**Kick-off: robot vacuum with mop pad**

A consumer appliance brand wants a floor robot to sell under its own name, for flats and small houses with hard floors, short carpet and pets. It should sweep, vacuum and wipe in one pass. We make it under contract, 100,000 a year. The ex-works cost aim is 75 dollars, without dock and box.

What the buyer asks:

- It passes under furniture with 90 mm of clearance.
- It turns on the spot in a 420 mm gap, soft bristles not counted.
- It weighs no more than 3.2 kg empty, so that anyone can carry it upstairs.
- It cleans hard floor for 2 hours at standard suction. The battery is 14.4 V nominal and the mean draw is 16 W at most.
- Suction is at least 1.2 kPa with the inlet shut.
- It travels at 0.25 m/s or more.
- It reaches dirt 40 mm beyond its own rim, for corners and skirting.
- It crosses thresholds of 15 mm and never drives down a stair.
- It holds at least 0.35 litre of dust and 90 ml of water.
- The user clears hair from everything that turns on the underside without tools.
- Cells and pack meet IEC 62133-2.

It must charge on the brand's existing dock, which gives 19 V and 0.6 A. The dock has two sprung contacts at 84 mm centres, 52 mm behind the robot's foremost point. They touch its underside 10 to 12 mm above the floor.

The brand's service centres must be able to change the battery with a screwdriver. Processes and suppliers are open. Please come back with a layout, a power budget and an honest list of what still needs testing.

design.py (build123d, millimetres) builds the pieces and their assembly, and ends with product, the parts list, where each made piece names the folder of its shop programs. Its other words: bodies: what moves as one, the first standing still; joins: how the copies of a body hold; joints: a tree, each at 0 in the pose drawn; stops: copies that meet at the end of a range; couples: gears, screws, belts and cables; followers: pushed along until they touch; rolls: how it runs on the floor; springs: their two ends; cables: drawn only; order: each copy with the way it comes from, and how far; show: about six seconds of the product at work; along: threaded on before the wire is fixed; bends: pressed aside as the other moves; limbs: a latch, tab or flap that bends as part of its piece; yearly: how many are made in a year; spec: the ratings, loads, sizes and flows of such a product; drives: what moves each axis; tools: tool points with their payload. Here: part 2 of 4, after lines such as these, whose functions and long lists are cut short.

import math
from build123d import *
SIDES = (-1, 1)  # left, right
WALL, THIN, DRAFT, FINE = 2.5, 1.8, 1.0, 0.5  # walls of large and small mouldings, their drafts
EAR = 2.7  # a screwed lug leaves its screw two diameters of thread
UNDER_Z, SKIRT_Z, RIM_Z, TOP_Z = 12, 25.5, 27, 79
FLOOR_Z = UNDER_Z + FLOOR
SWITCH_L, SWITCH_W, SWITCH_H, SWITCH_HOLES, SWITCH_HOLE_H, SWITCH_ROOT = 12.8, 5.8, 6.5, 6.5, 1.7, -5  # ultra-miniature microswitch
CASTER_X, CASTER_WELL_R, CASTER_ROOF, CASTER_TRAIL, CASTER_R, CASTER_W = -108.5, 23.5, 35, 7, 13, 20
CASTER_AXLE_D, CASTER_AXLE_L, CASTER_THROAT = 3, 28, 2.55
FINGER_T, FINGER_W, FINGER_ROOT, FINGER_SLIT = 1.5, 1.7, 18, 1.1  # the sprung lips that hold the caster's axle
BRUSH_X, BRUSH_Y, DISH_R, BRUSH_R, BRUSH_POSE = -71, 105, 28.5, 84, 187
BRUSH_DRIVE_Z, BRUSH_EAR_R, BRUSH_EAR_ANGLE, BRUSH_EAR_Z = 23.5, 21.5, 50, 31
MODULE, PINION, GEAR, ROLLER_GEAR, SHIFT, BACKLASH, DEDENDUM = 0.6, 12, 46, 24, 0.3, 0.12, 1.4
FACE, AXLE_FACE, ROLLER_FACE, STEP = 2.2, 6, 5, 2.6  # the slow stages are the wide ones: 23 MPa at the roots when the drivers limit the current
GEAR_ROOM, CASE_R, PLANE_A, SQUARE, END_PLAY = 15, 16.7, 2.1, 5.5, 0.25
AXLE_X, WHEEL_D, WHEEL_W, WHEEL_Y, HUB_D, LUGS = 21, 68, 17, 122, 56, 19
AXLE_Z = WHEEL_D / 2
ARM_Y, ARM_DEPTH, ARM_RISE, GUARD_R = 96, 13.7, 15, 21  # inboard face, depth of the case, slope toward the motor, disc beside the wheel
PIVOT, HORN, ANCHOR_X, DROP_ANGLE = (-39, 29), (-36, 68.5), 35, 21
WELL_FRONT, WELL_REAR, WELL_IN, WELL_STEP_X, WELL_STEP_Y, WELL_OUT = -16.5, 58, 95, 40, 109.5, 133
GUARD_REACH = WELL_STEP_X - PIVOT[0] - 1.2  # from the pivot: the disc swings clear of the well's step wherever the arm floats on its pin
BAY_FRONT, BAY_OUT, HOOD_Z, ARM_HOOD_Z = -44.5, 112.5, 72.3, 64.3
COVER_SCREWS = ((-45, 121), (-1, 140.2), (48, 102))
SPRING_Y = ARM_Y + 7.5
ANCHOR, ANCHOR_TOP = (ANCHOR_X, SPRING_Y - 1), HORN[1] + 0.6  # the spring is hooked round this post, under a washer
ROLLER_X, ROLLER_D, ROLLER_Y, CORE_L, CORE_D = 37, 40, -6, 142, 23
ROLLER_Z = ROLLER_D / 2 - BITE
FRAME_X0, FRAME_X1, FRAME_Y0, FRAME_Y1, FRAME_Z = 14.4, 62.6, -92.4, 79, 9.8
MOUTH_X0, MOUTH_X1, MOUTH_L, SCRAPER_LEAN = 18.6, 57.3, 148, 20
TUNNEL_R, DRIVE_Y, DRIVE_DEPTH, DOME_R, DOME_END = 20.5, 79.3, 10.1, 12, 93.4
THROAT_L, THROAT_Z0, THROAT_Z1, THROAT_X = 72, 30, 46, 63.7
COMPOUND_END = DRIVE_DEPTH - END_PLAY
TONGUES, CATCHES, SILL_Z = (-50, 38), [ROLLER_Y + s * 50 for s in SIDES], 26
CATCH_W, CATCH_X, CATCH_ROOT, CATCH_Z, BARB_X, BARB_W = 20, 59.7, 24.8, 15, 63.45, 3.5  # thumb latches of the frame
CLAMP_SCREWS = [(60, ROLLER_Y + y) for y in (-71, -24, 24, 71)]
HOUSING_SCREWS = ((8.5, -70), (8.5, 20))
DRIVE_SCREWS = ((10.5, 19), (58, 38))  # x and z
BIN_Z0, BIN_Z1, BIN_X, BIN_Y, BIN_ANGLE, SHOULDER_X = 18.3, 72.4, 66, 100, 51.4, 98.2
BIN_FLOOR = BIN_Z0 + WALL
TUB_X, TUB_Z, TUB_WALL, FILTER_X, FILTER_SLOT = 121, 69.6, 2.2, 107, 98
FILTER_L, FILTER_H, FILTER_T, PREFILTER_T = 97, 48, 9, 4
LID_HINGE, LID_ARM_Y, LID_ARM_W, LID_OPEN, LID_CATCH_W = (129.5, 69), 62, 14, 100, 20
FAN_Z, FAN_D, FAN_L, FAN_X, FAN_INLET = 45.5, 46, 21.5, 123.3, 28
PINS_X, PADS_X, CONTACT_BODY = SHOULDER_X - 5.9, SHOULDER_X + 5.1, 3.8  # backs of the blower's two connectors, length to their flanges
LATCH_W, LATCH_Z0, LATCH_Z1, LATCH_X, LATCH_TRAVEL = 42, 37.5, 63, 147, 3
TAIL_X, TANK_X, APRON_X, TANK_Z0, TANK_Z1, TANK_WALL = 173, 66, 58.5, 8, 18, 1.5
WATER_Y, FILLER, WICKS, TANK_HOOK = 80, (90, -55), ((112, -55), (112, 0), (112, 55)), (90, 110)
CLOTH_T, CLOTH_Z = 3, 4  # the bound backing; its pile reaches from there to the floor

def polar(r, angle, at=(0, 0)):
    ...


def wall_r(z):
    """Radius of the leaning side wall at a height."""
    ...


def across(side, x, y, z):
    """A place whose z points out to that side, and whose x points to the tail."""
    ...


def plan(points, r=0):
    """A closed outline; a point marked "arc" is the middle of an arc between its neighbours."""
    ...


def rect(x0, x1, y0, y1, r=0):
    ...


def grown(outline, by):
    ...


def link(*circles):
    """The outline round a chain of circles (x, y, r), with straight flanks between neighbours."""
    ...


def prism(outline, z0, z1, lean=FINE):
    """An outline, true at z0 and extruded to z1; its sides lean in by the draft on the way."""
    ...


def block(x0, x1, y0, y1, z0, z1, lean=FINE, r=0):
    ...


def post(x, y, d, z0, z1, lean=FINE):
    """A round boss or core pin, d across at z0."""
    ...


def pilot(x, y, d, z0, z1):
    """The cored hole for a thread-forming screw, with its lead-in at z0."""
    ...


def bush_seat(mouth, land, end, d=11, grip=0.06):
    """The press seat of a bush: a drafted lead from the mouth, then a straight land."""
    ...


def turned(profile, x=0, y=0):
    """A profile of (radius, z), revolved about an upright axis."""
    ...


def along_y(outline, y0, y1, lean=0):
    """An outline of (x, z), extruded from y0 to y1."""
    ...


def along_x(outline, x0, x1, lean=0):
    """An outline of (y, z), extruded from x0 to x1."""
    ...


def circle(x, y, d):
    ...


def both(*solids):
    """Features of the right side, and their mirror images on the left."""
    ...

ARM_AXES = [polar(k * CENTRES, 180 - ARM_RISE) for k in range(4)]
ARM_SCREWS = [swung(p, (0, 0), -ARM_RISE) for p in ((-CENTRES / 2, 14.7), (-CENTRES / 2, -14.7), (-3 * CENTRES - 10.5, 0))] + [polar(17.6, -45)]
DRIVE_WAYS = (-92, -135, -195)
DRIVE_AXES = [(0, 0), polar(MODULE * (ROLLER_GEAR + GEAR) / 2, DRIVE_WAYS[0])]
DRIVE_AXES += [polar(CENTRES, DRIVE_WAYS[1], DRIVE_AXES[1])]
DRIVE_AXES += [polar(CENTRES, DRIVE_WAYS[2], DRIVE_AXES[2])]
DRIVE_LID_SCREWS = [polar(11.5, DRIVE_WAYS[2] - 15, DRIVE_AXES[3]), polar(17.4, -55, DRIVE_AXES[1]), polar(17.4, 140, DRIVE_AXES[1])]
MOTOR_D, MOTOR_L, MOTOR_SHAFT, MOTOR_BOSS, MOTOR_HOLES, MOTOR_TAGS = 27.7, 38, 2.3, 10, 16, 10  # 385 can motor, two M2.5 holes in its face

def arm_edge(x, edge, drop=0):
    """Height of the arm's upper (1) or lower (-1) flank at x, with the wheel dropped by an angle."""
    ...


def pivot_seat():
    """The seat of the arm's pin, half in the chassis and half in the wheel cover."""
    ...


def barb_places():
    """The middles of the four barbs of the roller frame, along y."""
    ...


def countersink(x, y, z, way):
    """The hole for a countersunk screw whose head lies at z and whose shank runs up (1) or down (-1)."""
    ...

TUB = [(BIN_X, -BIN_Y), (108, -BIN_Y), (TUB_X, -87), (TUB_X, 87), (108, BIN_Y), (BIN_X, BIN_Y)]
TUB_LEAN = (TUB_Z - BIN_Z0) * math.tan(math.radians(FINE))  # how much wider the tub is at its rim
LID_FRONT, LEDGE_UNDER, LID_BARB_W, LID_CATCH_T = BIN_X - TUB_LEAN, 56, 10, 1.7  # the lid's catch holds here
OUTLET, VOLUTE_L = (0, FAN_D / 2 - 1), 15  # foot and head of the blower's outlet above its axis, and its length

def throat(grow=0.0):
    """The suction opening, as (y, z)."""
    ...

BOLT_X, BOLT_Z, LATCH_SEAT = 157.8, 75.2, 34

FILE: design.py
def make_bin_latch():
    """Pressed down by its thumb key, it draws its bolt from behind the top shell's rim."""
    key, top = (-LATCH_W / 2 + 0.4, LATCH_W / 2 - 0.4, LATCH_Z0 + LATCH_TRAVEL, 54), BIN_Z1 - THIN
    with BuildPart() as part:
        add(along_x(rect(-22.8, 22.8, LATCH_SEAT, top, 1), LATCH_X, LATCH_X + THIN))
        add(along_x(rect(*key, 2.2), LATCH_X + 1, 165, FINE) & turned([(0, 30), (wall_r(30) - 0.3, 30), (wall_r(60) - 0.3, 60), (0, 60)]))
        add([along_x(rect(-21, 21, LATCH_Z1 + 0.5, LATCH_Z1 + 2.5), LATCH_X + 1, 156.4, FINE), along_x(rect(-3.5, 3.5, LATCH_SEAT, LATCH_SEAT + 2), LATCH_X + 1, LATCH_X + 4.5),
             along_x(rect(-6.1, 6.1, LATCH_Z1 + 0.5, top), LATCH_X + 1, BOLT_X, FINE),
             along_y(plan([(153.6, top - 1), (BOLT_X, top - 1), (BOLT_X, BOLT_Z), (BOLT_X - 0.8, BOLT_Z - 0.1), (153.6, BIN_Z1 - 0.2)]), -7, 7) & along_x(rect(-5.9, 5.9, 60, 80), BOLT_X, 150, FINE)])
        add([along_x(rect(key[0] + THIN, key[1] - THIN, key[2] + THIN, key[3] - THIN, 0.6), LATCH_X - 1, 165, FINE) & post(0, 0, 2 * (wall_r(50) - 2.3), 30, 60, 0),
             along_x(rect(-4.3, 4.3, LATCH_Z1 + 0.5 + THIN, top - THIN, 0.6), LATCH_X - 1, BOLT_X - 2, FINE)], mode=Mode.SUBTRACT)
    return part.part


# ---------------------------------------------------------------- mop
def mop_outline(tail, flank, front, apron=None, tip=None):
    """The mop in plan: an arc round the tail that tightens into the two flanks."""
    tip = tip or (112, 134)
    with BuildSketch() as sketch:
        with BuildLine():
            back = ThreePointArc((flank[0], -flank[1]), (tail, 0), flank)
            for s in SIDES:
                start, way = (back @ 1, back % 1) if s > 0 else (back @ 0, -(back % 0))
                side = TangentArc(start, (tip[0], s * tip[1]), tangent=way)
                TangentArc(side @ 1, (front[0][0], s * front[0][1]), tangent=side % 1)
            corners = [*front, *(apron or ())]
            Polyline(*corners, *((x, -y) for x, y in corners[::-1]))
        make_face()
    return sketch.face()


APRON_Y = 103
TANK_PLAN = (TAIL_X, (146, 98), [(79, 130), (69, 117), (TANK_X, APRON_Y)])
TAPES = [(APRON_X + 6, -50, 0), (APRON_X + 6, 50, 0), (157, -57, -17.5), (157, 57, 17.5)]  # x, y and angle


def make_tank_base():
    outline, seam = mop_outline(*TANK_PLAN, apron=[(APRON_X, APRON_Y)]), TANK_Z0 + TANK_WALL
    with BuildPart() as part:
        add(prism(outline, TANK_Z0 + TANK_WALL, TANK_Z0 - 0.9, 2))
        add(prism(grown(mop_outline(*TANK_PLAN, apron=[(APRON_X - 4, APRON_Y)]), -1.6), TANK_Z0 - 2, TANK_Z0, 2), mode=Mode.SUBTRACT)
        add([block(x - 0.5, x + 0.5, -y, y, TANK_Z0 + 0.5, CLOTH_Z + CLOTH_T, 2) for x, y in ((82, 120), (102, 125), (122, 118), (142, 90))])  # ribs that back the cloth
        gusset = plan([(APRON_X + 0.5, seam - 0.5), (TANK_X - 0.2, seam - 0.5), (TANK_X - 0.3, 15.5), (TANK_X - 1.3, 15.5), (APRON_X + 0.5, seam)])
        add(both(along_y(gusset, 90, 110) & block(0, 90, APRON_Y - 1.7, APRON_Y - 0.3, seam - 0.5, 16, DRAFT)))
        inner = grown(mop_outline(*TANK_PLAN), -TANK_WALL - 0.15)
        add(prism(inner - grown(inner, -1.2), TANK_Z0 + 1, TANK_Z0 + TANK_WALL + 1, 2))  # tongue that locates the cover
        add(both(block(60, 180, WATER_Y - 0.3, WATER_Y + THIN + 0.3, TANK_Z0 + TANK_WALL, 13, -2)), mode=Mode.SUBTRACT)
        add([post(x, y, 5.9, 5, 12, 0) for x, y in WICKS], mode=Mode.SUBTRACT)
    return part.part


BARB_Z = 28.65


def make_tank_cover():
    seam, roof = TANK_Z0 + TANK_WALL, TANK_Z1 - TANK_WALL
    hx, hy = TANK_HOOK
    outline = mop_outline(*TANK_PLAN)
    with BuildPart() as part:
        add(prism(outline, seam, TANK_Z1, DRAFT))
        fillet(part.faces().sort_by(Axis.Z)[-1].edges(), 0.6)
        add(prism(grown(outline, -TANK_WALL), seam - 1, roof, DRAFT), mode=Mode.SUBTRACT)
        # bulkheads of the water chamber; posts and ribs in the dry flanks
        inside = prism(grown(outline, -0.8), seam, TANK_Z1 - 0.5, 0)
        posts = ((79, 117), (91, 127), (104, 122))
        add([*both(block(60, 180, WATER_Y, WATER_Y + THIN, roof + 0.5, seam) & inside, *(post(x, y, 8, roof + 0.5, seam, DRAFT) for x, y in posts),
                   block(113, 114.5, WATER_Y + 1, 126, roof + 0.5, seam + 1.5), block(73, 74.5, WATER_Y + 1, 112, roof + 0.5, seam + 1.5), post(135, 30, 3, roof + 0.5, seam)),
             post(*FILLER, 23, roof + 0.5, roof - 1.6, 5), post(*FILLER, 13, roof, roof - 4, DRAFT)])
        add([*both(*(post(x, y, 5.4, seam - 1, roof, DRAFT) for x, y in posts), block(hx - 3.3, hx + 3.3, hy + 0.7, hy + 3.2, roof - 1, TANK_Z1 + 1, 0)),
             post(*FILLER, 20, TANK_Z1 + 1, TANK_Z1 - 1.6, 3), post(*FILLER, 10, 10, 20, 0)], mode=Mode.SUBTRACT)
        hook = plan([(hy - 0.9, roof), (hy + 0.7, roof), (hy + 0.81, 27.9), (hy + 1.7, BARB_Z), (hy + 1.68, BARB_Z + 0.4), (hy + 0.4, 31.6), (hy - 0.6, 31.6)])
        add(both(along_x(hook, hx - 4, hx + 4) & block(hx - 3, hx + 3, hy - 5, hy + 5, roof, 32)))  # clips that let go at a pull of about 20 N
    return part.part


def cloth_outline():
    outline = mop_outline(TAIL_X + 1.5, (147.5, 99), [(80, 132.5), (72, 118), (67, 103)], [(56.5, 97)], (113, 135.5))
    outline = outline.fillet_2d(4, outline.vertices().group_by(Axis.X)[0])
    return outline.fillet_2d(9, [corner for corner in outline.vertices() if abs(corner.X - 80) < 0.1])


def make_cloth():
    with BuildPart() as part:
        add(prism(cloth_outline(), CLOTH_Z, CLOTH_Z + CLOTH_T, 0))
        fillet(part.faces().sort_by(Axis.Z)[0].edges(), CLOTH_T - 0.2)  # bound edge
    return part.part


def make_pile():
    with BuildPart() as part:
        add(prism(grown(cloth_outline(), -CLOTH_T), 0, CLOTH_Z, 0))
    return part.part


def make_wick():
    with BuildPart() as part:
        add(post(0, 0, 7, 0, 4, 0))  # squeezed into its outlet, it lies on the cloth
    return part.part


def make_tape(half):
    with BuildPart() as part:
        add(block(-4, 4, -20, 20, 0.5 * half, 0.5 * half + 0.5, 0))
    return part.part


def make_filler_plug():
    with BuildPart() as part:  # with a vent hole
        add(turned([(0.65, 1.4), (7.5, 1.4), (7.5, 0), (5.3, 0), (5.3, -3), (4.6, -3.8), (3.4, -3.8), (3.3, 0), (0.65, 0)]))
    return part.part


def lid_shut_offs():
    """The room over the barb, over the catch's tab and over the two pins."""
    (hx, hz), pin = LID_HINGE, LID_ARM_Y + LID_ARM_W / 2
    over_tab = plan([(LID_FRONT + u, z) for u, z in ((-6, LEDGE_UNDER - 4.3), (-4.2, LEDGE_UNDER - 4.3), (-1, LEDGE_UNDER - 1.5), (-1, BIN_Z1), (-6, BIN_Z1))])
    return [block(LID_FRONT - 0.2, LID_FRONT + 0.9, -LID_BARB_W / 2 - 0.2, LID_BARB_W / 2 + 0.2, LEDGE_UNDER - 0.05, 100, -FINE),
            along_y(over_tab, -15, 15) & block(0, 200, -LID_CATCH_W / 2, LID_CATCH_W / 2, BIN_Z1 - THIN, 45),
            *both(block(hx - 1.5, hx + 1.5, pin - 0.02, pin + 4, hz, 100, 0))]


def make_bin_lid():
    """Swings up for emptying when a finger draws its catch forward; the cover keeps its pins in their saddles."""
    under, (hx, hz), inner, outer = BIN_Z1 - THIN, LID_HINGE, LID_ARM_Y - LID_ARM_W / 2, LID_ARM_Y + LID_ARM_W / 2
    catch = [(0, under), (-LID_CATCH_T, under), (-LID_CATCH_T, LEDGE_UNDER - 1.6), (-4.6, LEDGE_UNDER - 4.3), (-3.8, LEDGE_UNDER - 5.2), (-0.2, LEDGE_UNDER - 2.2)]
    barb = [(-0.6, LEDGE_UNDER - 0.05), (-0.6, LEDGE_UNDER - 2.5), (0.75, LEDGE_UNDER - 0.6), (0.8, LEDGE_UNDER - 0.05)]
    cheek = plan([(TUB_X + 1, under), (hx - 0.6, hz - 1.7), (*polar(1.8, -45, LID_HINGE), "arc"), (hx + 1.8, hz), (hx + 1.8, under)])
    with BuildPart() as part:
        add([prism(grown(plan(TUB), TUB_LEAN), under, BIN_Z1, DRAFT), block(LID_FRONT - LID_CATCH_T, BIN_X + 2, -LID_CATCH_W / 2, LID_CATCH_W / 2, under, BIN_Z1),
             *both(block(TUB_X - 1, hx + 1.8, inner, outer, under, BIN_Z1))])
        add([along_y(plan([(LID_FRONT + u, z) for u, z in points]), -15, 15) & block(0, 200, -w / 2, w / 2, under, 45) for points, w in ((catch, LID_CATCH_W), (barb, LID_BARB_W))])
        add(both(*(along_y(cheek, 0, 90) & block(0, 200, y, y + 2, under, 60) for y in (inner, outer - 2)), along_y(circle(hx, hz, 3), outer - 1, outer + 2.6)))
        add(lid_shut_offs()[0], mode=Mode.SUBTRACT)
        # a deep grid keeps it flat on its gasket
        front, rear = BIN_X + 4.6, FILTER_X - 8
        add([*(block(front, rear, y - 0.65, y + 0.65, under + 0.5, under - 8) for y in (-90, -30, 30, 90)),
             *(block(x - 0.65, x + 0.65, -92, 92, under + 0.5, under - deep) for x, deep in ((front, 12), (rear, 8)))])
    return part.part


def make_lid_gasket():
    """Seals the rim of the tub, and the top of the filter and of its guides."""
    guide = FILTER_SLOT / 2 + 2.4
    with BuildPart() as part:
        with BuildSketch():
            add(grown(plan(TUB), TUB_LEAN))
            add(grown(plan(TUB), TUB_LEAN - 3.2), mode=Mode.SUBTRACT)
            add(rect(FILTER_X - 6.5, TUB_X, -guide, guide))
        extrude(amount=1.5)
    return part.part


def make_throat_gasket():
    with BuildPart() as part:
        extrude(throat(3) - throat(), 3, dir=(0, 0, 1))
    return part.part


FAN_GASKET = 2.5


def make_fan_gasket():
    with BuildPart() as part:
        with BuildSketch():
            Circle(FAN_INLET / 2 + 6)
            Circle(FAN_INLET / 2, mode=Mode.SUBTRACT)
        extrude(amount=FAN_GASKET)
    return part.part


FLAP_ROOT, FLAP_OPEN = THROAT_Z1 + 3, 60  # it is glued above this height, and the air bends it so far


def make_mouth_flap():
    with BuildPart() as part:  # keeps the dust in when the blower stops
        add(prism(rect(ROLLER_Y - THROAT_L / 2 - 2, ROLLER_Y + THROAT_L / 2 + 2, THROAT_Z0 - 2, THROAT_Z1 + 9, 2), 0, 0.5, 0))
    return part.part


def make_prefilter():
    with BuildPart() as part:  # open-cell foam
        add(prism(rect(-FILTER_L / 2, FILTER_L / 2, 0, FILTER_H, 1), 0, PREFILTER_T, 0))
    return part.part


def make_filter():
    with BuildPart() as part:  # pleated paper in a frame
        add(block(-FILTER_L / 2, FILTER_L / 2, 0, FILTER_H, 0, FILTER_T, 0))
        folds = [(-44 + 4 * k + 2 * half, FILTER_T - 7.5 * half) for k in range(22) for half in (0, 1)] + [(44, FILTER_T)]
        add([along_y(plan([*folds, (44, 10), (-44, 10)]), 3, FILTER_H - 3), along_y(plan([*((x, z - 1) for x, z in folds), (44, -1), (-44, -1)]), 3, FILTER_H - 3)], mode=Mode.SUBTRACT)
    return part.part


def make_blower():
    with BuildPart() as part:  # volute with the brushless motor in its back
        add([post(0, 0, FAN_D, 0, FAN_L, 0), block(0, 29, *OUTLET, 0, VOLUTE_L, 0)])
        add([post(0, 0, FAN_D - 2.4, 1.2, VOLUTE_L - 1.2, 0), block(0, 30, OUTLET[0] + 1.2, OUTLET[1] - 1.2, 1.2, VOLUTE_L - 1.2, 0), post(0, 0, FAN_INLET - 2, -1, 2, 0), post(0, 0, 3.06, 5, FAN_L - 1.5, 0)], mode=Mode.SUBTRACT)
    return part.part


def make_impeller():
    back = VOLUTE_L - 2.8
    with BuildPart() as part:  # 49 m/s at the rim: 1.4 kPa shut off, and up to 7 l/s, or 6 m/s in the throat
        add([post(0, 0, 39, back, back + 1.2, 0), post(0, 0, 3, 9, FAN_L - 1.6, 0), post(0, 0, 8, back, 8, 20)])
        with BuildSketch(Plane.XY.offset(2)):
            with PolarLocations(0, 9):
                add(plan([(9, 0), (14, 3.4, "arc"), (16.4, 10), (15.7, 10.6), (13.3, 4, "arc"), (8.9, 0.8)]))
        extrude(amount=back - 1.9)
    return part.part


def make_contacts(pins):
    """The two halves of a three-way spring-pin connector, whose pins stand pressed in by 1 of their 1.5 mm."""
    with BuildPart() as part:
        add([block(-6, 6, -3, 3, 0, CONTACT_BODY, 0), block(-7, 7, -3.8, 3.8, CONTACT_BODY, 5, 0)])
        add([post(x, 0, 1.8 if pins else 2.6, 5, 5.9 if pins else 5.1, 0) for x in (-3.5, 0, 3.5)])
    return part.part


# ---------------------------------------------------------------- gears
def teeth(count, shift):
    """An involute outline of 20 degrees with fully rounded roots, with a tooth on the x axis."""
    pitch, pressure = MODULE * count / 2, math.radians(20)
    base, root, tip = pitch * math.cos(pressure), pitch - MODULE * (DEDENDUM - shift), pitch + MODULE * (1 + shift)
    involute = lambda a: math.tan(a) - a
    thick = MODULE * (math.pi / 2 + 2 * shift * math.tan(pressure)) - BACKLASH / 2
    half = lambda r: math.degrees(thick / (2 * pitch) + involute(pressure) - involute(math.acos(min(1, base / r))))
    start = max(base, root + MODULE / 2)
    flank = [(start, ()), ((start + tip) / 2, ("arc",)), (tip, ())]
    tooth = [*((r, way * half(r), mark) for way in (-1, 1) for r, mark in flank[::-way]), (root, 180 / count, ("arc",))]
    return plan([(*polar(r, 360 * k / count + angle), *mark) for k in range(count) for r, angle, mark in tooth])


def meshing(turn, count, way, other):
    """How far a gear is turned that lies that way from one with a tooth at turn."""
    return way + 180 + 180 / other - (turn - way) * count / other


def make_pinion():
    with BuildPart() as part:
        extrude(teeth(PINION, SHIFT), 3.6, dir=(0, 0, 1))
        add(post(0, 0, MOTOR_SHAFT - 0.06, -1, 5, 0), mode=Mode.SUBTRACT)
    return part.part


def compound_gear(length):
    with BuildPart() as part:
        extrude(teeth(GEAR, -SHIFT), FACE, dir=(0, 0, 1))
        add(prism(teeth(PINION, SHIFT), FACE, length, 0))
        add([turned([(5, 1.6), (10.8, 1.6), (11, FACE + 1), (4.8, FACE + 1)]), post(0, 0, 2.12, -1, 12, 0)], mode=Mode.SUBTRACT)
    return part.part


def make_compound_gear():
    return compound_gear(COMPOUND_END - PLANE_A)


def make_second_gear():
    return compound_gear(ARM_DEPTH - END_PLAY - PLANE_A - STEP)


IDLER_Z, IDLER_HUB = COMPOUND_END - ROLLER_FACE, 1.5  # the hub lengthens its bearing: 0.07 MPa m/s at the rated torque


def make_idler_gear():
    with BuildPart() as part:
        extrude(teeth(GEAR, -SHIFT), ROLLER_FACE, dir=(0, 0, 1))
        add(post(0, 0, 5.2, 0, -IDLER_HUB, DRAFT))
        add([turned([(3, 2), (10.8, 2), (11, ROLLER_FACE + 1), (2.8, ROLLER_FACE + 1)]), post(0, 0, 2.12, -2, 8, 0)], mode=Mode.SUBTRACT)
    return part.part


AXLE_END, HUB_SEAT, HUB_WEB = THIN + 0.25, 20, 26  # from the arm's inboard face


def square(play=0.0):
    return rect(-SQUARE / 2 - play, SQUARE / 2 + play, -SQUARE / 2 - play, SQUARE / 2 + play, 0.6)


def make_axle_gear():
    z = PLANE_A + 2 * STEP
    with BuildPart() as part:
        add(prism(teeth(GEAR, -SHIFT), z, z + AXLE_FACE, 0))
        add([post(0, 0, 5.1, z, AXLE_END, DRAFT), post(0, 0, 10, z + 1, ARM_DEPTH - 0.3), post(0, 0, 7.85, ARM_DEPTH - 0.4, HUB_SEAT), prism(square(), HUB_SEAT, HUB_WEB)])
        add([turned([(5.8, z + 2), (10.8, z + 2), (11, z + AXLE_FACE + 1), (5.6, z + AXLE_FACE + 1)]), pilot(0, 0, 2.6, HUB_WEB, HUB_WEB - 9), post(0, 0, 2.6, 1, HUB_WEB - 10.5, DRAFT)], mode=Mode.SUBTRACT)
    return part.part


TAIL_BORE, TAIL_D, TAIL_L = 4, 7, 4  # ISO 2795 bush for the roller gear's tail, in a collar of the lid that reaches into the gear
TAIL_Z, TAIL_COLLAR = DRIVE_DEPTH + THIN - 1 - TAIL_L, TAIL_D + 2.4
TAIL_ROOT, TAIL_END = TAIL_Z - END_PLAY - 0.15, TAIL_Z + TAIL_L


def make_roller_gear():
    with BuildPart() as part:
        add(prism(teeth(ROLLER_GEAR, SHIFT), IDLER_Z, COMPOUND_END, 0))
        add([post(0, 0, 9.4, IDLER_Z + 1, THIN + 0.1, DRAFT), post(0, 0, 7.92, THIN + 0.2, -10.5, FINE), prism(square(), -10.5, -15.5)])
        add([post(0, 0, TAIL_COLLAR + 0.6, TAIL_ROOT, DRIVE_DEPTH, -DRAFT), post(0, 0, 3.2, -16, TAIL_ROOT - 2)], mode=Mode.SUBTRACT)
        add(post(0, 0, TAIL_BORE - 0.08, TAIL_ROOT, TAIL_END))
    return part.part


# ---------------------------------------------------------------- wheel modules
PIN_FEET, GEAR_PIN_L = {2: 0.7, 1: 2}, 14  # the pins of the first and the second gear stand in the case and in its lid


def motor_holes(at, way):
    return [polar(MOTOR_HOLES / 2, way + a, at) for a in (-90, 90)]


def arm_outline(inset=0.0):
    return link((*ARM_AXES[0], CASE_R - inset), (*ARM_AXES[2], CASE_R - inset), (*ARM_AXES[3], 14 - inset))


def make_gear_case(side):
    """The swinging arm, built for the left side with z across the robot."""
    mid = SPRING_Y - ARM_Y
    pivot, horn = [(x - AXLE_X, z - AXLE_Z) for x, z in (PIVOT, HORN)]
    with BuildPart() as part:
        add([prism(outline, mid, z, DRAFT) for outline in (arm_outline(), link((*pivot, 4.5), (*polar(6, -115, ARM_AXES[3]), 6)), circle(*ARM_SCREWS[3], 5)) for z in (0, ARM_DEPTH)])
        add([prism(link((*horn, 3.6), (*polar(8, 100, ARM_AXES[3]), 5)), mid, mid + s * 1.8) for s in SIDES])  # horn for the spring
        add(prism(arm_outline(CASE_R - GEAR_ROOM + 0.1), THIN, 15, -DRAFT), mode=Mode.SUBTRACT)
        add([post(0, 0, 8.6, 1, PLANE_A + STEP - 0.4), post(*ARM_AXES[1], 5, 1, PLANE_A + STEP - 0.1), post(*ARM_AXES[2], 5, 1, PLANE_A - 0.1),
             *(post(x, y, 4.1, ARM_DEPTH, 1, -0.7) & prism(arm_outline(0.3), 0, 20, 0) for x, y in ARM_SCREWS[:3])])
        add([post(0, 0, 5.05, THIN, 9, -DRAFT), *(post(*ARM_AXES[k], 1.99, z, 9, 0) for k, z in PIN_FEET.items()), post(*ARM_AXES[3], MOTOR_BOSS + 0.05, -1, 3, 0),
             *(post(x, y, 2.8, -1, 3, 0) for x, y in motor_holes(ARM_AXES[3], -ARM_RISE)), *(pilot(x, y, 2.0, ARM_DEPTH, 5) for x, y in ARM_SCREWS),
             *(post(*pivot, 4.15, mid, z, -FINE) for z in (-1, 15)), post(*polar(15.4, -117.4, ARM_AXES[3]), 3, THIN, 15, -DRAFT), post(*horn, 2.4, 0, 12, 0)], mode=Mode.SUBTRACT)
        if side > 0:
            mirror(about=Plane.XZ, mode=Mode.REPLACE)
    return part.part


def make_gear_lid(side):
    top = ARM_DEPTH + THIN
    guard = (circle(0, 0, 2 * GUARD_R) & circle(PIVOT[0] - AXLE_X, PIVOT[1] - AXLE_Z, 2 * GUARD_REACH)).face()
    with BuildPart() as part:
        add([prism(outline, ARM_DEPTH, top, DRAFT) for outline in (arm_outline(), guard, circle(*ARM_SCREWS[2], 5.6))])
        add([post(0, 0, 14.6, ARM_DEPTH + 1, HUB_SEAT - 0.5, DRAFT), turned([(10.6, top - 1), (12, top - 1), (11.9, top + 4), (10.7, top + 4)]),  # hair guard inside the hub
             post(*ARM_AXES[1], 5, top - 1, top + 1.6), post(*ARM_AXES[2], 5, top - 1, COMPOUND_END + END_PLAY)])
        add([bush_seat(HUB_SEAT, ARM_DEPTH + 3, 10), *(post(*ARM_AXES[k], 2.01, z + GEAR_PIN_L + 0.05, 5, -FINE) for k, z in PIN_FEET.items()),
             *(countersink(x, y, top, -1) for x, y in ARM_SCREWS)], mode=Mode.SUBTRACT)
        if side > 0:
            mirror(about=Plane.XZ, mode=Mode.REPLACE)
    return part.part


HUB_LEAN = WHEEL_W / 2 * math.tan(math.radians(DRAFT))
TYRE_STRETCH, RIM_KEYS = 0.7, 12  # the tyre is moulded this much under the rim


def rim_keys(r):
    """Studs on the rim and their pockets in the tyre: they carry the torque and keep the tyre on."""
    return [Rot(0, 0, 360 * k / RIM_KEYS) * block(r - 1, r + 0.8, -2, 2, 0, s * 1.5, DRAFT) for k in range(RIM_KEYS) for s in SIDES]


def make_wheel_hub():
    r, half, seat, web = HUB_D / 2, WHEEL_W / 2, HUB_SEAT + ARM_Y - WHEEL_Y, HUB_WEB + ARM_Y - WHEEL_Y
    with BuildPart() as part:
        add(turned([(r - 2, -half), (r - HUB_LEAN, -half), (r, 0), (r - HUB_LEAN, half), (3.4, half), (3.2, web + 2), (1.45, web + 2), (1.45, web), (0, web), (0, seat), (5.2, seat), (5.5, half - 2), (r - 2.4, half - 2)]))
        add([*(Rot(0, 0, 60 * k) * block(5, r - 1.5, -0.7, 0.7, half - 1, -3) for k in range(6)), *rim_keys(r)])
        add([prism(square(0.05), seat - 1, web), post(0, 0, 2.9, -9, 9, 0)], mode=Mode.SUBTRACT)
    return part.part


def make_tyre():
    half, sole, pitch, bore = WHEEL_W / 2, WHEEL_D / 2 - 1.5, 360 / LUGS, HUB_D / 2 - TYRE_STRETCH
    lug = plan([polar(sole - 1, -0.34 * pitch), polar(WHEEL_D / 2, -0.3 * pitch), (WHEEL_D / 2, 0, "arc"), polar(WHEEL_D / 2, 0.3 * pitch), polar(sole - 1, 0.34 * pitch)])
    with BuildPart() as part:
        add(turned([(bore + 0.1, -half), (sole - 0.1, -half), (sole, 0), (sole - 0.1, half), (bore + 0.1, half), (bore, 0)]))
        add(rim_keys(bore), mode=Mode.SUBTRACT)
        add([Rot(0, 0, pitch * (k + (s > 0) / 2)) * prism(lug, 0, s * half) for k in range(LUGS) for s in SIDES])
    return part.part


ARM_BAY = (BAY_FRONT, WELL_STEP_X, WELL_IN, BAY_OUT)

def make_wheel_cover(side):
    """Hood over wheel and arm; it traps the pivot pin and anchors the spring. Built for the right side."""
    wheel, arm = rect(WELL_FRONT, WELL_REAR, WELL_STEP_Y, WELL_OUT), rect(*ARM_BAY)
    seam = PIVOT[1]
    with BuildPart() as part:
        add([prism(grown(wheel, WALL - 0.15), seam, HOOD_Z), prism(grown(arm, WALL - 0.15), seam, ARM_HOOD_Z), post(*ANCHOR, 6, HORN[1] - 0.6, ARM_HOOD_Z - 1, -FINE), post(*ANCHOR, 4.5, HORN[1] - 1, ANCHOR_TOP),
             block(PIVOT[0] - 3.6, PIVOT[0] + 3.6, BAY_OUT + 1, 125.4, seam, seam + 4.4),
             *(prism(link((x, y, 3.4), (*to, 3.3)), seam, seam + EAR) for (x, y), to in zip(COVER_SCREWS, ((-41, 121), (-1, 134), (43, 107))))])
        add([prism(wheel, seam, HOOD_Z - 2), prism(arm, seam, ARM_HOOD_Z - 2)], mode=Mode.SUBTRACT)
        add([block(AXLE_X, AXLE_X + 2, WELL_IN - 0.5, WELL_STEP_Y - 1, arm_edge(AXLE_X, 1), ARM_HOOD_Z - 1, -FINE), post(*ANCHOR, 5.6, ARM_HOOD_Z - 1, 60.5)])
        add([block(BAY_FRONT + 1, 17, SPRING_Y - 4, SPRING_Y + 3.6, ARM_HOOD_Z - 3, 70, 0), pivot_seat(), pilot(*ANCHOR, 2.2, ANCHOR_TOP, ANCHOR_TOP - 7),
             block(BAY_FRONT + 0.3, -8.6, WELL_IN - 4, WELL_IN + 1, seam - 1, ARM_HOOD_Z - 2),
             *(post(x, y, 2.9, seam - 1, seam + EAR, 0) for x, y in COVER_SCREWS), *(post(x, y, 5.4, seam + EAR, seam + 6, 0) for x, y in COVER_SCREWS[:1])], mode=Mode.SUBTRACT)
        if side < 0:
            mirror(about=Plane.XZ, mode=Mode.REPLACE)
    return part.part


def make_coil(outer, wire, length):
    with BuildPart() as part:
        with BuildSketch():
            Circle(outer / 2)
            Circle(outer / 2 - wire, mode=Mode.SUBTRACT)
        extrude(amount=length)
    return part.part


WHEEL_SPRING_FROM, WHEEL_SPRING_TO = (HORN[0] + 3.7, SPRING_Y, HORN[1]), (ANCHOR_X - 3.05, SPRING_Y, HORN[1])
WHEEL_SPRING = (6.4, 0.7, WHEEL_SPRING_TO[0] - WHEEL_SPRING_FROM[0])  # outside, wire, fitted length
LATCH_SPRING = (4.6, 0.4, LATCH_SEAT - BIN_FLOOR)


def make_wheel_spring():
    return make_coil(*WHEEL_SPRING)


def make_latch_spring():
    return make_coil(*LATCH_SPRING)


def make_motor(encoder):
    """Can of a brushed motor, face on z = 0."""
    r, bore, back = MOTOR_D / 2, MOTOR_SHAFT / 2 + 0.03, -MOTOR_L
    with BuildPart() as part:
        add(turned([(bore, 1.5), (MOTOR_BOSS / 2, 1.5), (MOTOR_BOSS / 2, 0), (r - 1, 0), (r, -1), (r, back), (4, back), (4, back - 1.5), (bore, back - 1.5)]))
        add([block(-1, 1, s * MOTOR_TAGS - 0.2, s * MOTOR_TAGS + 0.2, back, back - 3, 0) for s in SIDES])
        if encoder:
            add([turned([(4, back - 1.2), (12.5, back - 1.2), (12.5, back - 2.4), (4, back - 2.4)]), block(7.5, 12, -5, 5, back - 2, back - 6.5, 0)])
        add([post(x, y, 2.5, 1, -4, 0) for x, y in motor_holes((0, 0), 0)], mode=Mode.SUBTRACT)
    return part.part


def make_rotor(encoder):
    with BuildPart() as part:
        add(post(0, 0, MOTOR_SHAFT, 5.8, -MOTOR_L - (5.5 if encoder else 1.5), 0))
        if encoder:
            add(post(0, 0, 13, -MOTOR_L - 3.2, -MOTOR_L - 5.5, 0))
    return part.part


def make_switch():
    with BuildPart() as part:  # microswitch on its base, lever along x
        add(block(-SWITCH_L / 2, SWITCH_L / 2, -SWITCH_W / 2, SWITCH_W / 2, 0, SWITCH_H, 0))
        add([along_y(circle(s * SWITCH_HOLES / 2, SWITCH_HOLE_H, 2.1), -4, 4) for s in SIDES], mode=Mode.SUBTRACT)
    return part.part


def make_switch_lever():
    with BuildPart() as part:
        add(along_y(plan([(-6, SWITCH_H), (SWITCH_ROOT, SWITCH_H), (6.5, SWITCH_H + 3.8), (7.6, SWITCH_H + 3.8), (7.6, SWITCH_H + 4), (6.45, SWITCH_H + 4), (-5.05, SWITCH_H + 0.2), (-6, SWITCH_H + 0.2)]), -1.8, 1.8))
    return part.part


# ---------------------------------------------------------------- caster
CASTER_TOP, STEM_L = 2 * CASTER_R + 1, 17.4
STEM_PROFILE = [(0, -1.2), (3, -1.2), (3.2, -1), (3.2, 0), (2, 0), (2, STEM_L + 0.7), (1.7, STEM_L + 1), (0, STEM_L + 1)]
STEM_GROOVE = (3.2, STEM_L - 1.3, STEM_L - 0.65)  # for a DIN 6799 clip


def make_caster_cup():
    """A round cup about its stem, drawn down into a fairing round the roller."""
    x, rim, top = -CASTER_TRAIL, CASTER_WELL_R - 1, CASTER_TOP + 2
    pocket = circle(x, 0, 2 * CASTER_R + 1.6) & rect(-30, 30, -CASTER_W / 2 - 0.4, CASTER_W / 2 + 0.4)
    with BuildPart() as part:
        with BuildSketch(Plane.XY.offset(7)):
            with Locations((x, 0)):
                Circle(CASTER_R + 2.4)
        with BuildSketch(Plane.XY.offset(20)):
            Circle(rim)
        loft()
        add(post(0, 0, 2 * rim, 20, 24, 2))
        with BuildSketch(Plane.XY.offset(9), mode=Mode.PRIVATE) as low:
            with Locations((x + 0.9, 0)):
                Circle(CASTER_R + 1.2)
        with BuildSketch(Plane.XY.offset(25), mode=Mode.PRIVATE) as high:
            with Locations((0.6, 0)):
                Circle(rim - 2.4)
        loft([low.sketch, high.sketch], mode=Mode.SUBTRACT)
        add([prism(grown(pocket.face(), 1.6), 8, top, DRAFT), post(0, 0, 8.5, top - 1, CASTER_ROOF - 0.1, DRAFT),
             *both(along_x(plan([(10, 8.5), (15, 8.5), (17.6, 17), (10, 17)]), x - 4, x + 4) & block(x - 3, x + 3, 0, 30, 8, 18))])
        add([prism(pocket.face(), 5, CASTER_TOP, DRAFT), post(0, 0, 3.94, 20, 40, 0), caster_axle_slot()], mode=Mode.SUBTRACT)
    return part.part


def caster_axle_slot():
    """Open from below: the roller is pulled out with its axle, to clear it of hair."""
    x, r, throat, half = -CASTER_TRAIL, CASTER_AXLE_D / 2, CASTER_THROAT / 2, CASTER_AXLE_L / 2 + 0.2
    z = CASTER_R - math.sqrt(r * r - throat * throat)
    keyhole = plan([(x + 2, 5), (x + 1.8, 9), (x + throat, z - 0.5), (x + throat, z), (x, CASTER_R + r, "arc"), (x - throat, z), (x - throat, z - 0.5), (x - 1.8, 9), (x - 2, 5)])
    # slits free a finger in each cheek, on the side that the trailing roller doesn't press
    face, back = x + r, x + r + FINGER_T
    slits = [block(face - FINGER_SLIT, face, -20, 20, CASTER_R, FINGER_ROOT), block(back, back + FINGER_SLIT, -20, 20, FINGER_ROOT, 5, -FINE),
             *both(block(x + 1, back + 1, CASTER_W / 2 + FINGER_W, 20, FINGER_ROOT, 5, -FINE))]
    return (along_y(keyhole, -20, 20) + slits) & block(x - 5, x + 5, -half, half, FINGER_ROOT, 4, -FINE)


def make_caster_half():
    r, half = CASTER_R, CASTER_W / 2
    end = math.sqrt(r * r - half * half)
    with BuildPart() as part:
        add(turned([(1.58, half), (end, half), (*polar(r, 25), "arc"), (r, 0), (r - 2, 0), (*polar(r - 2, 25), "arc"), (end - 0.75, half - 2), (3.4, half - 2), (3.2, 0), (1.68, 0)]))
        tongue = [block(r - 3.6, r - 1.9, -0.6, 0.6, 0, 6.5, -FINE), block(r - 3.6, r - 2.15, -0.6, 0.6, 0, -1.5)]
        add([Rot(0, 0, a) * rib for a in (45, 135) for rib in tongue])  # these find the other half for welding
    return part.part


def make_caster_stem():
    with BuildPart() as part:
        d, z0, z1 = STEM_GROOVE
        add(turned(STEM_PROFILE))
        add(turned([(d / 2, z0), (3, z0), (3, z1), (d / 2, z1)]), mode=Mode.SUBTRACT)
    return part.part


# ---------------------------------------------------------------- side brushes
BRUSH_TIP_Z, BRUSH_NECK_Z, BRUSH_SHOULDER_Z = 7.8, 13.9, 15.35  # the drive's post: its tip, and the two ends of the neck that the hub clips into
TUFT_R0, ARM_R = 17, 28


def make_brush_drive():
    """Gearbox and can motor."""
    ear = BRUSH_EAR_Z - BRUSH_DRIVE_Z
    with BuildPart() as part:
        add([post(0, 0, 36, 0, 12, 0), post(0, 0, 32, 12, 30, 0), post(0, 0, 7, 30, 32, 0), post(0, 0, 8.1, 0, -6.5, 0), prism(link((-BRUSH_EAR_R, 0, 3.2), (BRUSH_EAR_R, 0, 3.2)), ear, ear + 2, 0),
             *(block(-1, 1, s * 11 - 0.2, s * 11 + 0.2, 30, 33, 0) for s in SIDES)])
        add([post(0, 0, 6.06, -8, 8, 0), *(post(s * BRUSH_EAR_R, 0, 2.9, 0, 12, 0) for s in SIDES)], mode=Mode.SUBTRACT)
    return part.part


def make_brush_shaft():
    with BuildPart() as part:
        add([post(0, 0, 6, BRUSH_DRIVE_Z + 7.9, BRUSH_SHOULDER_Z, 0), post(0, 0, 3.5, BRUSH_SHOULDER_Z, BRUSH_NECK_Z, 0),
             prism(rect(-2.1, 2.1, -2.1, 2.1), BRUSH_NECK_Z, BRUSH_TIP_Z + 0.8, 0), prism(rect(-2.1, 2.1, -2.1, 2.1), BRUSH_TIP_Z + 0.8, BRUSH_TIP_Z, 30)])
    return part.part


def tuft_height(r):
    """The underside of a tuft where the hub's arm holds it."""
    return 11.6 - (r - TUFT_R0) * 0.3


def brush_top():
    """All that lies over the hub, whose arms droop."""
    return turned([(0, 15.3), (12.2, 15.3), (15, 14.6), (ARM_R + 2, 10.7), (70, 10.7), (70, 40), (0, 40)])


def tuft_grooves():
    groove = along_y(plan([(TUFT_R0, tuft_height(TUFT_R0)), (ARM_R + 1, tuft_height(ARM_R + 1)), (ARM_R + 1.2, 17), (TUFT_R0 - 0.1, 17)]), -1.8, 1.8)
    return [Rot(0, 0, 120 * k) * groove for k in range(3)]


def make_brush_hub():
    arm = along_y(plan([(8, 11.2), (15, 11), (ARM_R, tuft_height(ARM_R) - 1.2), (ARM_R, 16), (8, 16)]), -8, 8) & prism(plan([(7, -7), (11.5, -4.4, "arc"), (17, -3.3), (ARM_R, -3), (ARM_R, 3), (17, 3.3), (11.5, 4.4, "arc"), (7, 7)]), 16, 5, DRAFT)
    with BuildPart() as part:
        add(turned([(0, 7.4), (5.5, 7.4), (9.8, 9.2, "arc"), (12, 12.5), (12.1, 15.3), (0, 15.3)]))
        add([*(Rot(0, 0, 120 * k) * arm for k in range(3)), Rot(0, 0, 180) * prism(link((6, 0, 4.9), (15, 0, 2.2)), 16, 11, 10)])
        add([turned([(5, 10.4), (8.2, 10.8), (10, 13), (10.1, 16), (4.9, 16)]), prism(rect(-2.15, 2.15, -2.15, 2.15), 5, 16, 0),
             *(Rot(0, 0, a) * block(2.05, 6, -2.6, 2.6, 16, 10) for a in (0, 180)), brush_top(), *tuft_grooves()], mode=Mode.SUBTRACT)
        # two sprung fingers clip into the neck of the drive's post, and let go at a pull of about 13 N; the open socket lets the tool form their barbs
        z = BRUSH_NECK_Z
        finger = along_y(plan([(2.15, 9.5), (2.15, z), (1.8, z + 0.35), (1.8, z + 0.55), (2.4, 15.3), (3.1, 15.3), (3.2, 9.5)]), -1.5, 1.5)
        add([Rot(0, 0, a) * finger for a in (0, 180)])
    return part.part


def make_tuft():
    """A bundle of nylon bristles that fans out and bends to the floor."""
    root = ARM_R + 3
    side = plan([(TUFT_R0, tuft_height(TUFT_R0)), (root, tuft_height(root)), (50, 2.8, "arc"), (76, 0.05), (BRUSH_R + 1, 0.05), (BRUSH_R + 1, 0.75), (76, 0.9), (50, 4.3, "arc"), (root, tuft_height(root) + 1.8), (TUFT_R0, tuft_height(TUFT_R0) + 1.8)])
    fan = [(TUFT_R0, -1.8), (root + 6, -1.8), (58, -3.6, "arc")]
    for k in range(9):
        y, tip = -8.6 + 2 * k, BRUSH_R - 0.5 - 0.8 * (k % 2)
        fan += [(tip, y), (tip, y + 1.2), *([(56 + 5 * (k % 3), (y + 1.6) * (0.36 + 0.1 * (k % 3)))] if k < 8 else [])]
    with BuildPart() as part:
        add(along_y(side, -10, 10))
        add(prism(plan([*fan, (58, 3.6, "arc"), (root + 6, 1.8), (TUFT_R0, 1.8)]), -1, 16, 0), mode=Mode.INTERSECT)
    return part.part


# ---------------------------------------------------------------- roller
CORE_BORE, PLUG_FLANGE, CAP, CAP_Y, CAP_L, CAP_WEB = 16.4, 2.5, 12, -80.3, 6, 3.8
ROWS, TWIST, HALF_ROW, TUFT_PITCH, TUFT_D = 4, 90, 19, 3.6, 2.5  # V rows of tufts: the turn and the tufts from the middle to an end
ROW = [Rot(0, 0, TWIST * abs(k) / HALF_ROW) * Pos(0, 0, k * TUFT_PITCH) * Rot(0, 90, 0) for k in range(-HALF_ROW, HALF_ROW + 1)]
TUFT_HOLES = [Rot(0, 0, 360 * k / ROWS) * at for k in range(ROWS) for at in ROW]


def core_bores():
    return [post(0, 0, CORE_BORE, s * CORE_L / 2, 0) for s in SIDES]


def core_blank():
    with BuildPart() as part:
        add(post(0, 0, CORE_D, -CORE_L / 2, CORE_L / 2, 0))
        add(core_bores(), mode=Mode.SUBTRACT)
    return part.part


def make_roller_core():
    with BuildPart() as part:
        add(core_blank())
        add([at * post(0, 0, TUFT_D, 6, CORE_D / 2 + 1, 0) for at in TUFT_HOLES], mode=Mode.SUBTRACT)
    return part.part


def make_roller_plug():
    """Closes each end of the core: a square socket for the drive, a hole for the pin of the idle end."""
    r = CORE_BORE / 2 - 0.05
    with BuildPart() as part:
        add(turned([(0, PLUG_FLANGE), (12.55, PLUG_FLANGE), (12.6, 0), (r, 0), (r - 0.06, -6), (r - 1.3, -6), (r - 1.4, 0), (5.3, 0), (5.2, -5), (3.2, -5.2), (3.05, -14.5), (0, -14.5)]))
        add([prism(square(0.06), PLUG_FLANGE + 1.3, -3), prism(square(0.5), PLUG_FLANGE, PLUG_FLANGE - 0.8, 30),
             turned([(0, 0), (1.7, 0), (1.485, -6), (1.485, -13), (0, -13)])], mode=Mode.SUBTRACT)
    return part.part


def make_bristle_row():
    """A V of tufts, each doubled over a wire staple and driven into its hole."""
    root, core, free, tip = TUFT_D / 2 + 0.06, CORE_D / 2, (ROLLER_D - CORE_D) / 2, 2.3
    reach = math.sqrt(ROLLER_Z ** 2 - tip ** 2)
    trail = math.degrees(math.acos((core ** 2 + reach ** 2 - free ** 2) / (2 * core * reach)))
    with BuildPart() as tuft:
        for turn, r, size in ((0, CORE_BORE / 2 + 0.1, root), (0, core, root), (trail, reach, tip)):
            with BuildSketch(Plane.XY.rotated((turn, 0, 0)).offset(r)):
                Circle(size)
        loft(ruled=True)
    with BuildPart() as part:
        add([at * tuft.part for at in ROW])
    return part.part


def make_roller_cap():
    with BuildPart() as part:  # plain bearing of the idle end, which the head of its pin keeps on the roller
        add(block(-CAP / 2, CAP / 2, -CAP / 2, CAP / 2, 0, CAP_L, FINE, 1))
        add([post(0, 0, 3.12, -1, CAP_L, 0), post(0, 0, 8.6, CAP_WEB, CAP_L + 1, -DRAFT)], mode=Mode.SUBTRACT)
    return part.part


def make_roller_pin():
    with BuildPart() as part:
        add(turned([(0, -20), (1.2, -20), (1.5, -19.4), (1.5, 0), (2.6, 0), (1.7, 1.3, "arc"), (0, 1.8)]))
    return part.part


def arch(r, lean, top=None):
    """The tunnel's section, as (x, z); with top, the hood that leads to the throat."""
    x, z, foot = ROLLER_X, ROLLER_Z, r + lean
    crown = [(x + r, z), (x, z + r, "arc")] if top is None else [(x + r, z), (x + r - 0.3, top), (x + 2, top), (*polar(r, 125, (x, z)),), (*polar(r, 150, (x, z)), "arc")]
    return plan([(x - foot, UNDER_Z), (x + foot, UNDER_Z), *crown, (x - r, z)])


def housing_ports():
    """The throat, and the holes for the screws of the roller drive."""
    x, z = DRIVE_SCREWS[1]
    return [along_x(throat(), ROLLER_X + TUNNEL_R - 2, THROAT_X + 2, -FINE), *(across(1, x, DRIVE_Y, z) * pilot(0, 0, 2.6, 0, -7.5) for x, z in DRIVE_SCREWS),
            along_y(circle(x - 0.7, z - 6, 3.4), DRIVE_Y + 1, DRIVE_Y - 7.2, FINE)]


def make_roller_housing():
    y0, y1, end = ROLLER_Y - THROAT_L / 2, ROLLER_Y + THROAT_L / 2, FRAME_Y0 + 2
    (fx, fz), (rx, rz) = DRIVE_SCREWS
    with BuildPart() as part:
        from_seam = lambda y: block(0, 70, y, 90, ROLLER_Z, 50) + block(0, 70, y, 90, ROLLER_Z, 0)
        add(along_y(arch(TUNNEL_R + 2, -0.1), FRAME_Y0, DRIVE_Y) & from_seam(FRAME_Y0))
        add([along_y(arch(TUNNEL_R + 2, 0, THROAT_Z1 + 3.5), y0 - 4, y1 + 4) & block(20, 70, y0 - 3.6, y1 + 3.6, ROLLER_Z, 60), along_x(throat(3), ROLLER_X + TUNNEL_R + 1, THROAT_X, FINE),
             *(prism(link((x, y, 3.4), (17, y, 3.3)), ROLLER_Z, ROLLER_Z + EAR) for x, y in HOUSING_SCREWS),
             *(along_x(rect(ROLLER_Y - 15, ROLLER_Y + 15, SILL_Z - 0.03, SILL_Z + high), ROLLER_X + TUNNEL_R, end, FINE) for high, end in ((2, THROAT_X), (1, THROAT_X + 1))),
             along_y(link((fx, fz, 2.6), (fx + 1, fz, 2), (fx + 5.5, fz, 2.1)), 60, DRIVE_Y) & from_seam(DRIVE_Y - 9),
             along_y(plan([(rx - 3.2, ROLLER_Z), (rx + 2.8, ROLLER_Z), (rx + 2.6, rz), (rx, rz + 2.6, "arc"), (rx - 2.6, rz)]), 60, DRIVE_Y) & from_seam(DRIVE_Y - 9)])
        add([along_y(arch(TUNNEL_R, 0.1), end, DRIVE_Y + 1) & block(0, 70, end, 90, UNDER_Z - 1, 50),
             along_y(arch(TUNNEL_R, 0, THROAT_Z1 + 1.5), y0 - 2, y1 + 2) & block(20, 70, y0 - 1.6, y1 + 1.6, ROLLER_Z, 60)], mode=Mode.SUBTRACT)
        inside, reach = along_y(circle(ROLLER_X, ROLLER_Z, 2 * TUNNEL_R + 2), FRAME_Y0, 0), CAP_Y - 3.3
        add([*(block(ROLLER_X + s * (CAP / 2 + 1) - 1.05, ROLLER_X + s * (CAP / 2 + 1) + 1.05, end - 1, reach, 42, UNDER_Z + 1.5) & inside for s in SIDES),
             block(ROLLER_X - 0.9, ROLLER_X + 0.9, end - 1, reach, 41, ROLLER_Z + CAP / 2 + 0.05)])
        add([*housing_ports(), *(post(x, y, 2.9, 18, 24, 0) for x, y in HOUSING_SCREWS), *(block(13, 17.2, y - 5.4, y + 5.4, UNDER_Z - 1, 17.2) for y in TONGUES),
             block(ROLLER_X, 70, ROLLER_Y - MOUTH_L / 2 - 0.3, ROLLER_Y + MOUTH_L / 2 + 0.3, ROLLER_Z, UNDER_Z - 1, -FINE)], mode=Mode.SUBTRACT)
    return part.part


DRIVE_EARS = [(x - ROLLER_X, ROLLER_Z - z) for x, z in DRIVE_SCREWS]
DRIVE_PIN_FEET = {2: -1.3, 1: PIN_FEET[2]}  # the compound gear lies close on the case, so its pin stands in a boss outside


def drive_outline(inset=0.0):
    radii = (10.2, CASE_R, CASE_R, 14)
    with BuildSketch() as sketch:
        add(link(*((*at, r - inset) for at, r in zip(DRIVE_AXES, radii))))
        add(link((*DRIVE_AXES[1], CASE_R - inset), (*DRIVE_AXES[2], CASE_R - inset)))
    return sketch.face()


def make_drive_case():
    """Closes the tunnel's end and holds the roller's gears; z runs across the robot."""
    foot = ROLLER_Z - FLOOR_Z - 0.1
    wall = plan([(DRIVE_EARS[0][0] - 3.5, foot), (TUNNEL_R - 2, foot), (TUNNEL_R + 2, foot - 3.2), (DRIVE_EARS[1][0] + 3.6, DRIVE_EARS[1][1] + 3), (DRIVE_EARS[1][0] + 3, DRIVE_EARS[1][1] - 4), (0, -30), (DRIVE_EARS[0][0] - 3.5, -20)])
    with BuildPart() as part:
        add([prism(drive_outline(), 0, DRIVE_DEPTH, DRAFT), prism(wall, 0, THIN, DRAFT), post(0, 0, 13.9, 1, -8.5, DRAFT), post(*DRIVE_AXES[2], 5, 1, DRIVE_PIN_FEET[2] - 1, DRAFT)])
        add(prism(drive_outline(CASE_R - GEAR_ROOM + 0.2), THIN, 12, -DRAFT), mode=Mode.SUBTRACT)
        add([post(*DRIVE_AXES[1], 5, 1, IDLER_Z - IDLER_HUB - 0.1), post(*DRIVE_AXES[2], 5, 1, PLANE_A - 0.1),
             *(post(x, y, 4.5, DRIVE_DEPTH, 0, -DRAFT) for x, y in DRIVE_LID_SCREWS)])
        add([bush_seat(-9, -5.5, -2.5), post(0, 0, 8.4, -3, 3, 0), *(post(*DRIVE_AXES[k], 1.99, z, 9, 0) for k, z in DRIVE_PIN_FEET.items()), post(*DRIVE_AXES[3], MOTOR_BOSS + 0.05, -1, 3, 0),
             *(post(x, y, 2.8, -1, 3, 0) for x, y in motor_holes(DRIVE_AXES[3], DRIVE_WAYS[2])), *(post(x, y, 2.9, -1, 3, 0) for x, y in DRIVE_EARS),
             *(pilot(x, y, 2.0, DRIVE_DEPTH, 2) for x, y in DRIVE_LID_SCREWS)], mode=Mode.SUBTRACT)
    return part.part


def make_drive_lid():
    top = DRIVE_DEPTH + THIN
    with BuildPart() as part:
        add([prism(outline, DRIVE_DEPTH, top, DRAFT) for outline in (drive_outline(0.1), *(circle(x, y, 5.8) for x, y in DRIVE_LID_SCREWS))])
        add(post(0, 0, TAIL_COLLAR, DRIVE_DEPTH, TAIL_Z, DRAFT))
        add([bush_seat(TAIL_Z, TAIL_Z + 1, TAIL_END, TAIL_D, 0.04), post(0, 0, 5.3, TAIL_Z, 15, 0), *(post(*DRIVE_AXES[k], 2.04, 5, 15, 0) for k in (1, 2)),
             *(countersink(x, y, top, -1) for x, y in DRIVE_LID_SCREWS)], mode=Mode.SUBTRACT)
    return part.part


CATCH_T, CATCH_POST, CATCH_SLOT, CATCH_TOP = 1.1, 6, 1.2, CATCH_ROOT + 1.8


def catch_back(z):
    """The rear face of a latch's tongue, which hangs from a bar on two posts."""
    return FRAME_X1 - (FRAME_X1 - CATCH_X - CATCH_T - 0.1) * (z - FRAME_Z) / (CATCH_ROOT - FRAME_Z)


def catch_windows():
    """The notch in the frame for each tongue, and the room before and beside the tongue."""
    room = plan([(CATCH_X - 0.06, FRAME_Z - 1), (FRAME_X1 + 1, FRAME_Z - 1), (FRAME_X1 + 1, UNDER_Z), (catch_back(UNDER_Z) - 0.1, UNDER_Z), (catch_back(CATCH_ROOT), CATCH_ROOT), (CATCH_X - 0.06, CATCH_ROOT)])
    return [along_y(room, y - 15, y + 15) & block(0, 70, y - CATCH_W / 2 - CATCH_SLOT, y + CATCH_W / 2 + CATCH_SLOT, CATCH_ROOT, 5, -FINE) for y in CATCHES]


def frame_mouth():
    lean = math.tan(math.radians(SCRAPER_LEAN))
    section = plan([(MOUTH_X0 - 1.5, UNDER_Z + 1), (MOUTH_X0 + 0.8, UNDER_Z - 4), (MOUTH_X1 - 4 * lean, UNDER_Z - 4), (MOUTH_X1 + lean, UNDER_Z + 1)])
    return along_y(section, ROLLER_Y - MOUTH_L / 2, ROLLER_Y + MOUTH_L / 2)


def make_roller_frame():
    with BuildPart() as part:
        add(along_y(plan([(FRAME_X0, UNDER_Z), (FRAME_X0 + 0.1, 10.8), (MOUTH_X0, FRAME_Z), (FRAME_X1 - 0.1, FRAME_Z), (FRAME_X1, UNDER_Z)]), FRAME_Y0, FRAME_Y1))
        add(frame_mouth(), mode=Mode.SUBTRACT)
        # tongues at the front, cradle of the roller's cap
        tongue = plan([(FRAME_X0, UNDER_Z), (FRAME_X0 + 1.9, UNDER_Z), (FRAME_X0 + 1.8, 16.7), (FRAME_X0 - 1.15, 16.7), (FRAME_X0 - 1.2, FLOOR_Z + 0.4), (FRAME_X0 - 0.05, FLOOR_Z + 0.05)])
        add([*(along_y(tongue, y - 6, y + 6) & block(0, 70, y - 5, y + 5, UNDER_Z, 30) for y in TONGUES),
             block(ROLLER_X - 4, ROLLER_X + 4, CAP_Y - CAP_L, CAP_Y - 1, 11, ROLLER_Z - CAP / 2 - 0.05), block(ROLLER_X - 4, ROLLER_X + 4, CAP_Y - CAP_L - 2, CAP_Y - CAP_L - 0.05, 11, ROLLER_Z + 2)])
        # two latches at the rear: with the tank off, a thumb pushes each tongue forward between the ledges, with about 6 N
        reach = CATCH_W / 2 + CATCH_SLOT + CATCH_POST
        gate = plan([(CATCH_X - 0.05, UNDER_Z), (CATCH_X + CATCH_T + 0.22, UNDER_Z), (catch_back(CATCH_ROOT), CATCH_ROOT), (CATCH_X + 0.8, CATCH_TOP), (CATCH_X + 0.1, CATCH_TOP)])
        add([along_y(gate, y - 20, y + 20) & block(0, 70, y - reach, y + reach, UNDER_Z, 30) for y in CATCHES])
        add([*catch_windows(), *(countersink(x, y, FRAME_Z, 1) for x, y in CLAMP_SCREWS)], mode=Mode.SUBTRACT)
        tab = plan([(catch_back(z) - t, z) for z, t in ((FRAME_Z, CATCH_T), (FRAME_Z, 0), (CATCH_ROOT, 0), (CATCH_ROOT, CATCH_T))])
        barb = plan([(FRAME_X1 - 0.6, FRAME_Z), (FRAME_X1 - 0.02, FRAME_Z), (FRAME_X1 + 0.03, CATCH_Z + 0.05), (BARB_X, CATCH_Z + 0.05), (BARB_X - 0.05, CATCH_Z + 0.7),
                     (catch_back(CATCH_Z + 5) - 0.3, CATCH_Z + 5)])
        add([*(along_y(tab, y - 15, y + 15) & block(0, 70, y - CATCH_W / 2 - 0.2, y + CATCH_W / 2 + 0.2, CATCH_ROOT, 5) for y in CATCHES),
             *(along_y(barb, y - BARB_W / 2, y + BARB_W / 2) for y in barb_places())])
    return part.part


SCRAPER_T, SCRAPER_L, BEAD_X0, BEAD_X1, BEAD_Z = 1, MOUTH_L - 1, 58.2, 58.9, 13.7
SCRAPER_FOOT = MOUTH_X1 - UNDER_Z * math.tan(math.radians(SCRAPER_LEAN))
SCRAPER_WIDE = SCRAPER_T / math.cos(math.radians(SCRAPER_LEAN))
SCRAPER_KNEE = MOUTH_X1 + SCRAPER_T * math.tan(math.radians(SCRAPER_LEAN)) - SCRAPER_WIDE
# The blade reaches the floor; its flange, with a bead, is clamped on the frame
SCRAPER_SECTION = [(SCRAPER_FOOT - SCRAPER_WIDE, 0), (SCRAPER_FOOT, 0), (MOUTH_X1, UNDER_Z), (BEAD_X1, UNDER_Z), (BEAD_X1, BEAD_Z), (BEAD_X0, BEAD_Z),
                   (BEAD_X0, UNDER_Z + SCRAPER_T), (SCRAPER_KNEE, UNDER_Z + SCRAPER_T)]


def make_scraper():
    with BuildPart() as part:
        add(prism(plan(SCRAPER_SECTION), -SCRAPER_L / 2, SCRAPER_L / 2, 0))
    return part.part


CLAMP_TOE, CLAMP_REBATE, CLAMP_BACK = UNDER_Z + 0.85 * SCRAPER_T, BEAD_Z + 0.1, CATCH_X - 0.2  # the toe squeezes the flange by 15 %
